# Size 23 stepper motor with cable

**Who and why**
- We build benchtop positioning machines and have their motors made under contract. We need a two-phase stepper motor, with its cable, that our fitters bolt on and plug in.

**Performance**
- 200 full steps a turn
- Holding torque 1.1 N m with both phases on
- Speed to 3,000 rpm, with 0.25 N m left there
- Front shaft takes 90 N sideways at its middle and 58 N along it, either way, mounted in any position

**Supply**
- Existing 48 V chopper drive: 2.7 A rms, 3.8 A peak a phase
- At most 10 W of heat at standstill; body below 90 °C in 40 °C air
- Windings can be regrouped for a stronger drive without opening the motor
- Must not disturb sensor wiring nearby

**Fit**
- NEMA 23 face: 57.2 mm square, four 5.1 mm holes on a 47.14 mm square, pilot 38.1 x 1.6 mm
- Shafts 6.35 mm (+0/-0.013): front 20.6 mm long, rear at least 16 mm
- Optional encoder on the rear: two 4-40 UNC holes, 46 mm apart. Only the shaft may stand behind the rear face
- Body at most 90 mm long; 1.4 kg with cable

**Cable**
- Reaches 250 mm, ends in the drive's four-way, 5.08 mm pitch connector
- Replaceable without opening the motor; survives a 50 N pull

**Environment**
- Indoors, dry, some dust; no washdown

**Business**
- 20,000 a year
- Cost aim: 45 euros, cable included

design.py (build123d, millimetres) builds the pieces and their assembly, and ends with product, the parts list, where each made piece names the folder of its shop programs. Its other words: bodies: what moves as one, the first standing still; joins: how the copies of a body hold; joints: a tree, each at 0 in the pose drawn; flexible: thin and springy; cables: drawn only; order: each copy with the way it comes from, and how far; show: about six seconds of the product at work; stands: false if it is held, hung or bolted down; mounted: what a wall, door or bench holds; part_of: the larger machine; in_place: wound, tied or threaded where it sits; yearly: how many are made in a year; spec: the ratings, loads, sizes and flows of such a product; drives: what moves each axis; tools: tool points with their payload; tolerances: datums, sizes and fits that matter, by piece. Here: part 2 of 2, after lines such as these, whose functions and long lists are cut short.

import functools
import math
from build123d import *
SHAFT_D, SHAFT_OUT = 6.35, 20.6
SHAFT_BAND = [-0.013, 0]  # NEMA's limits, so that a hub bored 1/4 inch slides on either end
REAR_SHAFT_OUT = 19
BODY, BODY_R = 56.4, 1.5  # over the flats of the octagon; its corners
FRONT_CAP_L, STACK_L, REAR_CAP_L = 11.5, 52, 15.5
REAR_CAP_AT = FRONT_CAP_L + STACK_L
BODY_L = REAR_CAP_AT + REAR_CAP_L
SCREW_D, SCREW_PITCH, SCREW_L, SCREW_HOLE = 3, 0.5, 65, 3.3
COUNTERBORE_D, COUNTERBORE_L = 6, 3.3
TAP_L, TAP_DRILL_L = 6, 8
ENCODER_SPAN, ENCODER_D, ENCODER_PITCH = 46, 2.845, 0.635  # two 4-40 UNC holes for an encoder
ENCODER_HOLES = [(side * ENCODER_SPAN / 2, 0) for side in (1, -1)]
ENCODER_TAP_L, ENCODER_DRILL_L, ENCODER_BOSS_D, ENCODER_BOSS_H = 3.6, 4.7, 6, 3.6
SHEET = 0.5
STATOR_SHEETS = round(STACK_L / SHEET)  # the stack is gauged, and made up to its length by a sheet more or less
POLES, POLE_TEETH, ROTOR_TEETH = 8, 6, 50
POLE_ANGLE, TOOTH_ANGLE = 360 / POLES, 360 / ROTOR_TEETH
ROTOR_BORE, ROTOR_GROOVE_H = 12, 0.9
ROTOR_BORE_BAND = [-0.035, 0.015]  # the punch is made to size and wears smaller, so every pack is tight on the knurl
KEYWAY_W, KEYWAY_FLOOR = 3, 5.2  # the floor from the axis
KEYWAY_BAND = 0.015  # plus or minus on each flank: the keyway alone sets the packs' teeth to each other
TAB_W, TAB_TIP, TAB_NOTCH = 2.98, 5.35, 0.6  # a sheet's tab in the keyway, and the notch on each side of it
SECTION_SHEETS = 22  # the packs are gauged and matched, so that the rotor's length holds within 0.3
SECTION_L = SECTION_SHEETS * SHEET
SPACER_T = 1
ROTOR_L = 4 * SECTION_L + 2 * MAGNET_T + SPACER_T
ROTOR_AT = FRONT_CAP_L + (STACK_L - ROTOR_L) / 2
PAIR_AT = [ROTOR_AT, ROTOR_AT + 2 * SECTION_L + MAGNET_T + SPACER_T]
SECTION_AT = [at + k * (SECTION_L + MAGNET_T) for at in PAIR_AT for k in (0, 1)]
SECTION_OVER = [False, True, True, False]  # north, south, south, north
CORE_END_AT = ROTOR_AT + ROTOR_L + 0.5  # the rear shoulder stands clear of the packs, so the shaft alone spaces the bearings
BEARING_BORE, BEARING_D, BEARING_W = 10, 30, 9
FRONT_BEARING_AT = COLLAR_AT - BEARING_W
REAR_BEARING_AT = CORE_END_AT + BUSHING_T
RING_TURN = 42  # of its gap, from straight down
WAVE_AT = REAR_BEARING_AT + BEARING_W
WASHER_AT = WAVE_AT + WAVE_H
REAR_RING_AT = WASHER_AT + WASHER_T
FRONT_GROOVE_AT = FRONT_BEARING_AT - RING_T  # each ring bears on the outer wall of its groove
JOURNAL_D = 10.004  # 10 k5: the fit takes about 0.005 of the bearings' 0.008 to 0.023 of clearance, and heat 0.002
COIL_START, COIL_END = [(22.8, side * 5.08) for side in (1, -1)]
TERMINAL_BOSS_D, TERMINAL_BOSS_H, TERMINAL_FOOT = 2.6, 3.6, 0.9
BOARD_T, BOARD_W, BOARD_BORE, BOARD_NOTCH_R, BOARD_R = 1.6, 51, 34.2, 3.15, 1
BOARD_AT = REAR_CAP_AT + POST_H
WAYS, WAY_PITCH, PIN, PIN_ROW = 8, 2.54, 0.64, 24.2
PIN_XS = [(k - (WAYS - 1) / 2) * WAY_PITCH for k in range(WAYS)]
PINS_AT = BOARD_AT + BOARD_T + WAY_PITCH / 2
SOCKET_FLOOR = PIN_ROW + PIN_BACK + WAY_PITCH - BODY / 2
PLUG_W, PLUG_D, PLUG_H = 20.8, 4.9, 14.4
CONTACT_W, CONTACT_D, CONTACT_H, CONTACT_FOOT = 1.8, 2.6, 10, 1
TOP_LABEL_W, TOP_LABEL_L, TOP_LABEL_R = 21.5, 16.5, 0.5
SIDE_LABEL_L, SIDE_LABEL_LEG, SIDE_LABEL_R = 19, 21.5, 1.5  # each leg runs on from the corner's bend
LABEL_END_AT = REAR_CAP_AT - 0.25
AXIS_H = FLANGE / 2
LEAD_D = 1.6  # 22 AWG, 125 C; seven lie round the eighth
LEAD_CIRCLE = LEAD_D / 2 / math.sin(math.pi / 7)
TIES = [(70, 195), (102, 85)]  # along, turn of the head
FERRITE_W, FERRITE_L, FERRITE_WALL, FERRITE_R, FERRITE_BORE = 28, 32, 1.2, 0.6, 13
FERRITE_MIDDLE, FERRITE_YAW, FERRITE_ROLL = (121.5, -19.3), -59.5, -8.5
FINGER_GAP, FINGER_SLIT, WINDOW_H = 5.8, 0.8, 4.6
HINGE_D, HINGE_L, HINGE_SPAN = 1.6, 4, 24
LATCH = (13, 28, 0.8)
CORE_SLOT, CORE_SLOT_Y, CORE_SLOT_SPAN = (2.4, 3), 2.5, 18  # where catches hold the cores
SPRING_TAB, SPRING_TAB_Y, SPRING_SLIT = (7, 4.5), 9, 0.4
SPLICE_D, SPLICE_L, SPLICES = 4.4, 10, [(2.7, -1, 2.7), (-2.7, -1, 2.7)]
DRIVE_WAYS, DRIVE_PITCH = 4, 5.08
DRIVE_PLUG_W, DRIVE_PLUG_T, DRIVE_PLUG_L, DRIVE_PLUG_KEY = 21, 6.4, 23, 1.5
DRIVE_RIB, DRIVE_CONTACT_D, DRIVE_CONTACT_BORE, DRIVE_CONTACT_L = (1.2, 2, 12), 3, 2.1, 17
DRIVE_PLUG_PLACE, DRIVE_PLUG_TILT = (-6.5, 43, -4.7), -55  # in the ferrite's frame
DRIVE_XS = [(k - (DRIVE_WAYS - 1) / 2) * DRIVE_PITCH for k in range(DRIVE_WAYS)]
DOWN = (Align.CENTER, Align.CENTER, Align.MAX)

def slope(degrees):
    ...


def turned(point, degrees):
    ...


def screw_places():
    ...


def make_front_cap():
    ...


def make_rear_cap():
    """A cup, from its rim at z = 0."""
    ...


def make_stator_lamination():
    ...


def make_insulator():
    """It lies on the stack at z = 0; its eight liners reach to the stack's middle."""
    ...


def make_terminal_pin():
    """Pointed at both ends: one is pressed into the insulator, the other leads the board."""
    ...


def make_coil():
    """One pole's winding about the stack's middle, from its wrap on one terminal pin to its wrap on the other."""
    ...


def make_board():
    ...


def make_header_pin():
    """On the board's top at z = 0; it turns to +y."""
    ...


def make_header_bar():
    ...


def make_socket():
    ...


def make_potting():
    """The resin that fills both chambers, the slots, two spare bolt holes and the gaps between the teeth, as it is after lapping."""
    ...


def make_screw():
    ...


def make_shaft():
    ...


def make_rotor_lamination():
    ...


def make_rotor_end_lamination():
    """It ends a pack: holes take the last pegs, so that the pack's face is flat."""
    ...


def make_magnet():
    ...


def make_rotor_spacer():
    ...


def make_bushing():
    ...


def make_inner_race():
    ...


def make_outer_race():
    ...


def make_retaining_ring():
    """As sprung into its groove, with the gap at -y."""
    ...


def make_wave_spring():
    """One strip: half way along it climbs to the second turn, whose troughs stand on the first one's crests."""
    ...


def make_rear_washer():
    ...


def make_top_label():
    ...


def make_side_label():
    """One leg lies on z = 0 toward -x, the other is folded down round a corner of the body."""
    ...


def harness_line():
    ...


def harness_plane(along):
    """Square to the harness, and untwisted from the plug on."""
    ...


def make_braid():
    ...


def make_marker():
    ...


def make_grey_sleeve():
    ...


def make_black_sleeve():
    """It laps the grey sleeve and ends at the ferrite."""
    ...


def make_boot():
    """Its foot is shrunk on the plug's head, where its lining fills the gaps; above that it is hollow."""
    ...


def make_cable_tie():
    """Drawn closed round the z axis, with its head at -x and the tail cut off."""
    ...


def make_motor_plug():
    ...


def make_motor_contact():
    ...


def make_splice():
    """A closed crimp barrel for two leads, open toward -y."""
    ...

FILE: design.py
def ferrite_shell(side):
    """One half of the case, on that side of the seam, with one of the hinge's two knuckles."""
    half, inside = FERRITE_W / 2, FERRITE_W - 2 * FERRITE_WALL
    with BuildPart() as shell:
        Box(FERRITE_W, FERRITE_L, FERRITE_W)
        fillet(shell.edges(), FERRITE_R)
        Box(inside, FERRITE_L - 2 * FERRITE_WALL, inside, mode=Mode.SUBTRACT)
        with BuildSketch(Plane.XZ):  # both ends: sprung fingers round the leads
            Rectangle(FERRITE_BORE, WINDOW_H)
            Rectangle(FINGER_GAP, FERRITE_BORE)
            with GridLocations(0, FERRITE_BORE - FINGER_SLIT, 1, 2):
                Rectangle(FERRITE_BORE, FINGER_SLIT)
        extrude(amount=FERRITE_L / 2, both=True, mode=Mode.SUBTRACT)
        with BuildSketch(Plane.YZ):  # the side: windows of the core's catches, and two spring tabs
            with Locations((CORE_SLOT_Y, 0)), GridLocations(0, CORE_SLOT_SPAN, 1, 2):
                Rectangle(*CORE_SLOT)
            with PolarLocations(SPRING_TAB_Y, 2):
                Rectangle(*SPRING_TAB)
                with Locations((SPRING_SLIT, 0)):
                    Rectangle(SPRING_TAB[0], SPRING_TAB[1] - 2 * SPRING_SLIT, mode=Mode.SUBTRACT)
        extrude(amount=half, both=True, mode=Mode.SUBTRACT)
        split(bisect_by=Plane((0, 0, 0), z_dir=(side, 0, 0)))
        with Locations(Location((0, side * HINGE_SPAN / 2, half), (90, 0, 0))):
            Cylinder(HINGE_D / 2, HINGE_L)
        with Locations((-side * HINGE_D / 2, side * HINGE_SPAN / 2, half)):
            Box(HINGE_D, HINGE_L, HINGE_D, align=DOWN, mode=Mode.SUBTRACT)
    return shell.part


def make_ferrite_lid():
    return ferrite_shell(1)


def make_ferrite_case():
    with BuildPart() as case:
        add(ferrite_shell(-1))
        with Locations((0, 0, -FERRITE_W / 2)):  # the latch reaches over the seam
            Box(*LATCH, align=DOWN)
    return case.part


def make_ferrite_core():
    """One half, on +x."""
    inside = FERRITE_W - 2 * FERRITE_WALL
    with BuildPart() as core:
        with BuildSketch(Plane.XZ) as section:
            Rectangle(inside / 2, inside, align=(Align.MIN, Align.CENTER))
            chamfer(section.vertices().group_by(Axis.X)[-1], 1)
            Circle(FERRITE_BORE / 2, mode=Mode.SUBTRACT)
        extrude(amount=FERRITE_L / 2 - FERRITE_WALL, both=True)
    return core.part


def make_drive_plug():
    """The leads enter at y = 0; two bevelled edges key it."""
    with BuildPart() as plug:
        with BuildSketch(Plane.XZ) as section:
            Rectangle(DRIVE_PLUG_W, DRIVE_PLUG_T)
            chamfer(section.vertices().group_by(Axis.Y)[0], DRIVE_PLUG_KEY)
            with Locations(*[(x, 0) for x in DRIVE_XS]):
                Circle(DRIVE_CONTACT_D / 2, mode=Mode.SUBTRACT)
        extrude(amount=-DRIVE_PLUG_L)
        with Locations((0, DRIVE_PLUG_L - DRIVE_RIB[1], DRIVE_PLUG_T / 2)):  # a rib to pull it by
            Box(DRIVE_RIB[2], DRIVE_RIB[1], DRIVE_RIB[0], align=(Align.CENTER, Align.MIN, Align.MIN))
    return plug.part


def make_drive_contact():
    with BuildPart() as contact:
        with BuildSketch(Plane.XZ):
            Circle(DRIVE_CONTACT_D / 2)
        extrude(amount=-DRIVE_CONTACT_L)
        with BuildSketch(Plane.XZ.offset(-DRIVE_CONTACT_L)):
            Circle(DRIVE_CONTACT_BORE / 2)
        extrude(amount=DRIVE_CONTACT_L / 2, mode=Mode.SUBTRACT)
    return contact.part


# ---------------------------------------------------------------- places

MOTOR = Plane((0, 0, AXIS_H), x_dir=(-1, 0, 0), z_dir=(0, 1, 0)).location
FRONT_RIM = Pos(0, 0, FRONT_CAP_L) * Rot(0, 180, 0)
REAR_RIM = Pos(0, 0, REAR_CAP_AT)
COILS = [Pos(0, 0, FRONT_CAP_L + STACK_L / 2) * Rot(0, 0, k * POLE_ANGLE) for k in range(POLES)]
TERMINALS = [REAR_RIM * Rot(0, 0, k * POLE_ANGLE) * Pos(*pin, TERMINAL_FOOT) for k in range(POLES) for pin in (COIL_START, COIL_END)]
PACKS = [Pos(0, 0, at + SECTION_L) * Rot(0, 180, 0) if over else Pos(0, 0, at) for at, over in zip(SECTION_AT, SECTION_OVER)]
BOARD = Pos(0, 0, BOARD_AT)
HEADER = Pos(0, PIN_ROW, BOARD_AT + BOARD_T)
HEADER_PINS = [HEADER * Pos(x, 0, 0) for x in PIN_XS]
SOCKET = Plane((0, BODY / 2, PINS_AT), x_dir=(-1, 0, 0), z_dir=(0, 1, 0)).location
PLUG = MOTOR * SOCKET
CONTACTS = [PLUG * Pos(x, 0, SOCKET_FLOOR + CONTACT_FOOT) for x in PIN_XS]
CORNER_FROM_MIDDLE = (BODY / 2 - BODY_R) * slope(POLE_ANGLE / 2)
SIDE_LABEL = Pos(-BODY / 2, LABEL_END_AT - SIDE_LABEL_L / 2, AXIS_H + CORNER_FROM_MIDDLE) * Rot(0, -90, 0)
TOP_LABEL = Pos(0, LABEL_END_AT - TOP_LABEL_L / 2, AXIS_H + BODY / 2)
FERRITE_H = (FERRITE_W / 2 - FERRITE_R) * sum(turned((1, 0), -FERRITE_ROLL)) + FERRITE_R
FERRITE = Pos(*FERRITE_MIDDLE, FERRITE_H) * Rot(0, 0, FERRITE_YAW) * Rot(0, FERRITE_ROLL, 0)
DRIVE_PLUG = FERRITE * Pos(*DRIVE_PLUG_PLACE) * Rot(0, DRIVE_PLUG_TILT, 0)
DRIVE_CONTACT_AT = 3

# Each lead, in the order of the plug's ways from the left: colour, place in the bundle, and where it ends.
LEADS = [("orange", 180, ("splice", 1, -1)), ("red", 231, ("plug", 0)), ("white", 283, ("plug", 2)), ("blue", 77, ("splice", 0, -1)),
         ("brown", 129, ("splice", 1, 1)), ("yellow", 26, ("splice", 0, 1)), ("black", None, ("plug", 1)), ("green", 334, ("plug", 3))]


def lead(way, colour, angle, end):
    """One lead, from its contact in the motor plug through boot, braid and ferrite to its splice or the drive plug."""
    def point(place, direction):
        return ["stator", [round(v, 2) for v in place], [round(v, 3) for v in direction]]
    spot = turned((LEAD_CIRCLE, 0), angle) if angle is not None else (0, 0)
    length, ahead = harness_line().length, Plane(FERRITE).y_dir
    points = [point((PLUG * Pos(PIN_XS[way], 0, z)).position, (0, 0, 1)) for z in (SOCKET_FLOOR + CONTACT_FOOT + CONTACT_H, PLUG_H)]
    for k in range(25):
        plane = harness_plane(10 + (length - 10) * k / 24)
        points.append(point(plane.from_local_coords(spot), plane.z_dir))
    last = plane.from_local_coords(spot)
    if end[0] == "splice":
        x, y, z = SPLICES[end[1]]
        points += [point((FERRITE * Pos(x + end[2] * (LEAD_D / 2 + 0.03), y + depth, z)).position, ahead) for depth in (0, SPLICE_L / 3)]
    else:
        points.append(point(last + ahead * FERRITE_L, ahead))
        points += [point((DRIVE_PLUG * Pos(DRIVE_XS[end[1]], y, 0)).position, ahead) for y in (0, DRIVE_CONTACT_AT)]
    return {"d": LEAD_D, "finish": f"{colour} plastic", "through": points}


if __name__ == "__main__":
    stator_lamination, rotor_lamination, insulator, coil = make_stator_lamination(), make_rotor_lamination(), make_insulator(), make_coil()
    screw, magnet, ring, tie = make_screw(), make_magnet(), make_retaining_ring(), make_cable_tie()
    inner_race, outer_race, core, splice = make_inner_race(), make_outer_race(), make_ferrite_core(), make_splice()
    header_pin, motor_contact, drive_contact = make_header_pin(), make_motor_contact(), make_drive_contact()
    terminal_pin, end_lamination = make_terminal_pin(), make_rotor_end_lamination()
    assembly = Compound(children=[
        MOTOR * make_front_cap(),  # Front cap-1
        *[MOTOR * Pos(0, 0, FRONT_CAP_L + k * SHEET) * stator_lamination for k in range(STATOR_SHEETS)],  # Stator lamination
        MOTOR * REAR_RIM * make_rear_cap(),  # Rear cap-1
        *[MOTOR * place * insulator for place in (FRONT_RIM, REAR_RIM)],  # Insulator
        *[MOTOR * place * terminal_pin for place in TERMINALS],  # Terminal pin
        *[MOTOR * place * coil for place in COILS],  # Coil
        MOTOR * BOARD * make_board(),  # Termination board-1
        MOTOR * HEADER * make_header_bar(),  # Header bar-1
        *[MOTOR * place * header_pin for place in HEADER_PINS],  # Header pin
        MOTOR * SOCKET * make_socket(),  # Socket-1
        MOTOR * make_potting(),  # Potting-1
        *[MOTOR * Pos(x, y, COUNTERBORE_L) * Rot(180, 0, 0) * screw for x, y in screw_places()],  # Through screw
        MOTOR * make_shaft(),  # Shaft-1
        *[MOTOR * pack * Pos(0, 0, k * SHEET) * rotor_lamination for pack in PACKS for k in range(SECTION_SHEETS - 1)],  # Rotor lamination
        *[MOTOR * pack * Pos(0, 0, SECTION_L - SHEET) * end_lamination for pack in PACKS],  # Rotor end lamination
        *[MOTOR * Pos(0, 0, at + SECTION_L) * magnet for at in PAIR_AT],  # Rotor magnet
        MOTOR * Pos(0, 0, PAIR_AT[1] - SPACER_T) * make_rotor_spacer(),  # Rotor spacer-1
        MOTOR * Pos(0, 0, CORE_END_AT) * make_bushing(),  # Spacer bushing-1
        *[MOTOR * Pos(0, 0, at) * inner_race for at in (FRONT_BEARING_AT, REAR_BEARING_AT)],  # Bearing inner ring
        *[MOTOR * Pos(0, 0, at) * outer_race for at in (FRONT_BEARING_AT, REAR_BEARING_AT)],  # Bearing outer ring
        *[MOTOR * Pos(0, 0, at) * Rot(0, 0, RING_TURN) * ring for at in (FRONT_GROOVE_AT, REAR_RING_AT)],  # Retaining ring
        MOTOR * Pos(0, 0, WAVE_AT) * make_wave_spring(),  # Wave spring-1
        MOTOR * Pos(0, 0, WASHER_AT) * make_rear_washer(),  # Rear washer-1
        TOP_LABEL * make_top_label(),  # Top label-1
        SIDE_LABEL * make_side_label(),  # Side label-1
        PLUG * make_motor_plug(),  # Motor plug-1
        *[place * motor_contact for place in CONTACTS],  # Motor plug contact
        Location() * make_boot(),  # Boot-1
        Location() * make_braid(),  # Braided sleeve-1
        *[harness_plane(along).location * Rot(0, 0, turn) * tie for along, turn in TIES],  # Cable tie
        Location() * make_marker(),  # Cable marker-1
        Location() * make_grey_sleeve(),  # Grey sleeve-1
        Location() * make_black_sleeve(),  # Black sleeve-1
        FERRITE * make_ferrite_case(),  # Ferrite case-1
        FERRITE * make_ferrite_lid(),  # Ferrite lid-1
        *[FERRITE * Rot(0, turn, 0) * core for turn in (0, 180)],  # Ferrite core
        *[FERRITE * Pos(*place) * splice for place in SPLICES],  # Splice
        DRIVE_PLUG * make_drive_plug(),  # Drive plug-1
        *[DRIVE_PLUG * Pos(x, DRIVE_CONTACT_AT, 0) * drive_contact for x in DRIVE_XS],  # Drive plug contact
    ])


def copies(name, count):
    return [f"{name}-{k + 1}" for k in range(count)]


def one_by_one(names, way, travel):
    return [{"put": [name], "from": way, "travel": travel} for name in names]


STATOR_STACK = copies("Stator lamination", STATOR_SHEETS)
PEGGED_SHEETS = copies("Rotor lamination", 4 * (SECTION_SHEETS - 1))
SECTIONS = [[*PEGGED_SHEETS[k * (SECTION_SHEETS - 1):(k + 1) * (SECTION_SHEETS - 1)], end][::-1 if over else 1]
            for k, (end, over) in enumerate(zip(copies("Rotor end lamination", 4), SECTION_OVER))]  # each from front to rear
ROTOR_STACK = [name for section in SECTIONS for name in section]
TERMINAL_PINS = copies("Terminal pin", 2 * POLES)
FRONT, REAR, ABOVE = [0, -1, 0], [0, 1, 0], [0, 0, 1]
ACROSS_FERRITE, ALONG_FERRITE = list(Plane(FERRITE).x_dir), list(Plane(FERRITE).y_dir)
BEARING_UNIT = "BEARING 6200 ZZ C3"
HEADER_UNIT = "pin header 1x8, 2.54 mm pitch, angled, gold-plated, 6 A, 125 C"
MOTOR_PLUG_UNIT = "crimp plug 8-way, 2.54 mm pitch, keyed, with latch and boot lip, gold-plated, 250 V 6 A, 125 C"
DRIVE_PLUG_UNIT = "crimp plug 4-way, 5.08 mm pitch, keyed, 250 V 10 A"
FERRITE_UNIT = "clip-on ferrite 28 x 28 x 32, 13 mm bore, in a nylon case"

product = {
    "name": "Size 23 two-stack hybrid stepper motor with cable",
    "yearly": 20000,
    "pieces": {
        "Front cap": {"folder": "front_cap", "material": "aluminium A380", "finish": "aluminium"},
        "Rear cap": {"folder": "rear_cap", "material": "aluminium A380", "finish": "#3c3d46 paint",
                     "threads": [{"male": False, "d": SCREW_D, "pitch": SCREW_PITCH, "from": [x, y, 0], "to": [x, y, TAP_L]} for x, y in screw_places()]
                     + [{"male": False, "d": ENCODER_D, "pitch": ENCODER_PITCH, "from": [x, y, REAR_CAP_L], "to": [x, y, REAR_CAP_L - ENCODER_TAP_L]}
                        for x, y in ENCODER_HOLES]},
        "Stator lamination": {"folder": "stator_lamination", "material": "electrical steel M400-50A", "finish": "#55575f paint"},
        "Insulator": {"folder": "insulator", "material": "PA6-GF30", "finish": "#e8e2cc plastic"},
        "Terminal pin": {"bought": "coil-former terminal pin 0.8 x 8, pointed, with knurled foot, tinned", "material": "phosphor bronze", "finish": "tin", "grams": 0.035},
        "Coil": {"bought": "enamelled copper wire 0.71 mm, grade 2, class 180, solderable, 2.7 m (20 turns, 0.12 ohm)", "material": "copper", "finish": "copper", "grams": 9.4},
        "Termination board": {"folder": "board", "material": "FR4", "finish": "green plastic"},
        "Header bar": {"bought": HEADER_UNIT, "material": "PBT-GF30", "finish": "black plastic", "grams": 0.16},
        "Header pin": {"bought": HEADER_UNIT, "material": "phosphor bronze", "finish": "gold", "grams": 0.05},
        "Socket": {"folder": "socket", "material": "PBT-GF30 V0", "finish": "black plastic"},
        "Potting": {"bought": "epoxy potting resin, mineral-filled, heat-conducting, class F", "material": "epoxy resin", "finish": "#2b2b2e plastic", "grams": 50},
        "Through screw": {"bought": f"ISO4762 M{SCREW_D}x{SCREW_L}", "finish": "blackened steel"},
        "Shaft": {"folder": "shaft", "material": "stainless steel 303", "finish": "stainless steel"},
        "Rotor lamination": {"folder": "rotor_lamination", "material": "electrical steel M400-50A", "finish": "steel"},
        "Rotor end lamination": {"folder": "rotor_end_lamination", "material": "electrical steel M400-50A", "finish": "steel"},
        "Rotor magnet": {"bought": "ring magnet 26 x 12.3 x 3, oriented along, neodymium N35SH, 150 C", "material": "neodymium magnet", "finish": "nickel", "grams": 9.2},
        "Rotor spacer": {"folder": "rotor_spacer", "material": "aluminium 5052-H32", "finish": "aluminium"},
        "Spacer bushing": {"folder": "spacer_bushing", "material": "brass C260", "finish": "brass"},
        "Bearing inner ring": {"bought": BEARING_UNIT, "finish": "bright steel", "grams": 9},
        "Bearing outer ring": {"bought": BEARING_UNIT, "finish": "bright steel", "grams": 23},
        "Retaining ring": {"bought": "bore circlip DIN 472 30 x 1.2, groove 31.4 x 1.3", "material": "spring steel", "finish": "blackened spring steel", "grams": 1.95, "flexible": True},
        "Wave spring": {"bought": "wave spring washer for bearing 6200, 29.6 x 24.7 x 0.38, two turns, 4.7 free, 99 N at 1.6, 32 N/mm", "material": "spring steel", "finish": "bright steel", "grams": 1.15, "flexible": True},
        "Rear washer": {"folder": "rear_washer", "material": "stainless steel 304", "finish": "stainless steel"},
        "Top label": {"folder": "top_label", "material": "PET", "finish": "white plastic", "flexible": True},
        "Side label": {"folder": "side_label", "material": "PET", "finish": "white plastic", "flexible": True},
        "Motor plug": {"bought": MOTOR_PLUG_UNIT, "material": "pa66", "finish": "black plastic", "grams": 1.8},
        "Motor plug contact": {"bought": MOTOR_PLUG_UNIT, "material": "phosphor bronze", "finish": "gold", "grams": 0.1},
        "Boot": {"bought": "heat-shrink boot 26 x 11 to 8, lipped, polyolefin, adhesive-lined, 125 C", "material": "polyolefin", "finish": "black plastic", "grams": 2, "flexible": True},
        "Braided sleeve": {"bought": "expandable braided sleeve 6 to 10, polyester, 215 long", "material": "polyester braid", "finish": "#2e2832 plastic", "grams": 1.5, "flexible": True},
        "Cable tie": {"bought": "cable tie 2.5 x 100, nylon, 80 N", "material": "pa66", "finish": "black plastic", "grams": 0.2, "flexible": True},
        "Cable marker": {"bought": "heat-shrink marker sleeve 9.5 x 16, white", "material": "polyolefin", "finish": "white plastic", "grams": 0.2, "flexible": True},
        "Grey sleeve": {"bought": "heat-shrink sleeve 9.5 x 15, grey, adhesive-lined", "material": "polyolefin", "finish": "#6e6e7a plastic", "grams": 0.3, "flexible": True},
        "Black sleeve": {"bought": "heat-shrink sleeve 12 x 7, black", "material": "polyolefin", "finish": "black plastic", "grams": 0.1, "flexible": True},
        "Ferrite case": {"bought": FERRITE_UNIT, "material": "pa66", "finish": "white plastic", "grams": 3.3},
        "Ferrite lid": {"bought": FERRITE_UNIT, "material": "pa66", "finish": "white plastic", "grams": 3},
        "Ferrite core": {"bought": FERRITE_UNIT, "material": "ferrite", "finish": "#1e1e20 plastic", "grams": 37},
        "Splice": {"bought": "closed-end crimp splice terminal, 2 x 22 AWG, nylon-insulated, 10 A", "material": "copper", "finish": "yellow plastic", "grams": 0.3},
        "Drive plug": {"bought": DRIVE_PLUG_UNIT, "material": "PA6", "finish": "#e6e4e0 plastic", "grams": 2.5},
        "Drive plug contact": {"bought": DRIVE_PLUG_UNIT, "material": "brass", "finish": "tin", "grams": 0.3},
    },
    "bodies": {
        "stator": ["Front cap-1"],
        "rotor": ["Shaft-1", *ROTOR_STACK, *copies("Rotor magnet", 2), "Rotor spacer-1", "Spacer bushing-1", *copies("Bearing inner ring", 2)],
    },
    "joins": [
        *[[a, b, "weld"] for a, b in zip(STATOR_STACK, STATOR_STACK[1:])],  # four laser seams along the stack's corners
        *[[name, insulator, "tie"] for name in copies("Coil", POLES) for insulator in copies("Insulator", 2)],  # wound round both
        *[[name, "Insulator-2", "press"] for name in TERMINAL_PINS],
        *[[f"Coil-{k // 2 + 1}", name, "solder"] for k, name in enumerate(TERMINAL_PINS)],  # wrapped by the winder, then dipped
        *[[name, "Termination board-1", "solder"] for name in TERMINAL_PINS + copies("Header pin", WAYS)],
        ["Socket-1", "Header bar-1", "glue"],  # sealant, here and round the tongue, keeps the resin in
        # The resin bonds to coils and laminations too
        *[["Potting-1", name, "glue"] for name in ("Front cap-1", "Rear cap-1", "Insulator-1", "Insulator-2", "Termination board-1", "Socket-1")],
        *[[a, b, "press"] for a, b in zip(ROTOR_STACK[:2], ROTOR_STACK[1:])],
        *[[name, "Shaft-1", "press"] for name in [*ROTOR_STACK[2:], *copies("Bearing inner ring", 2)]],
        *[[f"Rotor magnet-{k + 1}", name, "glue"] for k in (0, 1) for name in (SECTIONS[2 * k][-1], SECTIONS[2 * k + 1][0])],
        ["Retaining ring-1", "Front cap-1", "snap"],
        ["Retaining ring-2", "Rear cap-1", "snap"],
        *[[name, STATOR_STACK[-16], "glue"] for name in ("Top label-1", "Side label-1")],  # each sticks to the paint of many sheets
        # The plug's contacts are springs that slide on and off the pins
        *[[contact, pin, "press"] for contact, pin in zip(copies("Motor plug contact", WAYS), reversed(copies("Header pin", WAYS)))],
        ["Motor plug-1", "Socket-1", "snap"],
        ["Boot-1", "Motor plug-1", "glue"],
        ["Boot-1", "Braided sleeve-1", "glue"],
        *[[name, "Braided sleeve-1", "tie"] for name in copies("Cable tie", 2)],
        ["Cable marker-1", "Braided sleeve-1", "crimp"],  # shrunk on by heat
        ["Grey sleeve-1", "Braided sleeve-1", "glue"],
        ["Black sleeve-1", "Grey sleeve-1", "crimp"],  # shrunk on by heat
    ],
    "joints": [{"name": "shaft", "type": "hinge", "on": "stator", "moves": "rotor", "at": [0, 0, AXIS_H], "axis": FRONT}],
    # It holds 1.06 N m with one phase at 3.8 A and 1.14 with both at 2.7 A; on 48 V about 0.3 is left at top speed.
    "drives": [{"joint": "shaft", "by": [STATOR_STACK[10], ROTOR_STACK[9]], "rated": 1.06, "peak": 1.14, "speed": 18000, "brake": False}],
    "tools": [{"on": "Shaft-1", "at": [0, -SHAFT_OUT / 2, AXIS_H], "payload_kg": 9}],  # the shaft's rated side load of 90 N
    # Supply: one rail, 48 V DC (24 to 75 V), in an outside chopper drive, which gives each phase 3.8 A peak, 2.7 A rms.
    # Phase A: drive plug, red lead, two coils, yellow lead, splice, blue lead, two coils, black lead, drive plug.
    # Phase B: drive plug, white lead, two coils, orange lead, splice, brown lead, two coils, green lead, drive plug.
    # A phase has 0.47 ohm and 4.2 mH; the two give off 7 W at rest (9 W when hot), through the resin to body and flange.
    # In air of 40 C the body then reaches 76 C, and the plug's contacts, at 63% of their rated current, 88 C.
    # Fuse and short-circuit protection are the drive's, and the machine earths the frame through the bare flange.
    # There is no brake, encoder or sensor; the machine's stop cuts the drive.
    "cables": [lead(way, *row) for way, row in enumerate(LEADS)],
    "order": [
        {"put": [STATOR_STACK[0]]},
        *one_by_one(STATOR_STACK[1:], REAR, 3),
        {"put": ["Insulator-1"], "from": FRONT, "travel": 30},
        {"put": ["Insulator-2"], "from": REAR, "travel": 30},
        {"put": TERMINAL_PINS, "from": REAR, "travel": 8},
        {"put": copies("Coil", POLES), "in_place": "wound"},
        {"group": "termination", "steps": [
            {"put": ["Termination board-1"]},
            {"put": ["Header bar-1", *copies("Header pin", WAYS)], "from": REAR, "travel": 6},
            {"put": ["Socket-1"], "from": ABOVE, "travel": 12}]},
        {"put": ["@termination"], "from": REAR, "travel": 15},
        # The caps go on with their bores as cast, and their pegs hold them in register.
        {"put": ["Rear cap-1"], "from": REAR, "travel": 20},
        {"put": ["Front cap-1"], "from": FRONT, "travel": 15},
        {"put": copies("Through screw", 4), "from": FRONT, "travel": 75},
        {"put": ["Potting-1"], "in_place": "poured"},  # round an expanding arbor in a silicone sleeve, which is slackened and drawn out
        # In one chucking the potted stator gets its mounting face, pilot, bore and both grooves.
        # Then the bore is lapped through caps, resin and teeth, and the body is washed and painted.
        *[{"group": f"pack {k + 1}", "steps": [{"put": section[:1]}, *one_by_one(section[1:], REAR, 3)]} for k, section in enumerate(SECTIONS)],  # in the die
        {"group": "rotor", "steps": [
            {"put": ["Shaft-1"]},
            *one_by_one(["@pack 1", "Rotor magnet-1", "@pack 2", "Rotor spacer-1", "@pack 3", "Rotor magnet-2", "@pack 4"], REAR, 90),
            # The rotor is ground between the shaft's centres and washed, and then magnetised between two opposed coils, one round each magnet.
            {"put": ["Spacer bushing-1"], "from": REAR, "travel": 38},
            {"put": ["Bearing inner ring-1", "Bearing outer ring-1"], "from": FRONT, "travel": 35},
            {"put": ["Bearing inner ring-2", "Bearing outer ring-2"], "from": REAR, "travel": 35}]},
        {"put": ["Retaining ring-1"], "from": FRONT, "travel": 6},
        {"put": ["@rotor"], "from": REAR, "travel": 105},
        *one_by_one(["Wave spring-1", "Rear washer-1", "Retaining ring-2"], REAR, 28),
        {"put": ["Top label-1"], "from": ABOVE, "travel": 5},
        {"put": ["Side label-1"], "from": [-1, 0, 0.4], "travel": 15},
        {"put": ["Motor plug-1", *copies("Motor plug contact", WAYS)], "from": ABOVE, "travel": 12},
        {"put": ["Braided sleeve-1"], "in_place": "threaded"},
        {"put": ["Boot-1"], "in_place": "threaded"},
        {"put": copies("Cable tie", 2), "in_place": "tied"},
        *[{"put": [name], "in_place": "threaded"} for name in ("Cable marker-1", "Grey sleeve-1", "Black sleeve-1")],
        {"put": copies("Splice", 2), "from": ALONG_FERRITE, "travel": 15},
        {"put": ["Drive plug-1", *copies("Drive plug contact", DRIVE_WAYS)], "from": ABOVE, "travel": 30},
        # The ferrite is folded shut round the leads
        {"put": ["Ferrite case-1", "Ferrite core-2"], "from": [-v for v in ACROSS_FERRITE[:2]] + [0], "travel": 20},
        {"put": ["Ferrite lid-1", "Ferrite core-1"], "from": ACROSS_FERRITE, "travel": 20},
    ],
    "show": [
        *[{"move": {"shaft": angle}, "seconds": 0.5} for angle in (45, 90, 135, 180)],
        {"move": {"shaft": 1260}, "seconds": 2.5, "steady": True},
        {"move": {"shaft": 0}, "seconds": 2},
    ],
    "stands": False,
    "mounted": ["Front cap-1"],
    "part_of": "positioning axis of a machine",
    "tolerances": {
        "Shaft": {"features": [{"at": [JOURNAL_D / 2, 0, at + BEARING_W / 2], "size": "js5"} for at in (FRONT_BEARING_AT, REAR_BEARING_AT)]  # 10 k5
                  + [{"at": [SHAFT_D / 2, 0, at], "size": SHAFT_BAND} for at in (-SHAFT_OUT / 2, BODY_L + REAR_SHAFT_OUT / 2)]
                  + [{"at": [side * KEYWAY_W / 2, TAB_TIP, ROTOR_AT + ROTOR_L / 2], "place": KEYWAY_BAND} for side in (1, -1)]},
        **{name: {"features": [{"at": [0, -ROTOR_BORE / 2, SHEET / 2], "size": ROTOR_BORE_BAND}]} for name in ("Rotor lamination", "Rotor end lamination")},
    },
    "spec": {"grams": 1200,  # 1.1 kg for the motor, and an estimate of 0.1 kg for harness and ferrite
             "mates": [["Front cap-1", "NEMA 23"]], "volts": 48, "watts": 9,  # at rest
             "loads": [{"on": "Shaft-1", "newtons": 90, "way": [0, 0, -1], "at": [0, -SHAFT_OUT / 2, AXIS_H]},
                       {"on": "Shaft-1", "newtons": 58, "way": FRONT, "at": [0, -SHAFT_OUT, AXIS_H]},
                       {"joint": "shaft", "newton_metres": 1.1}]},
}
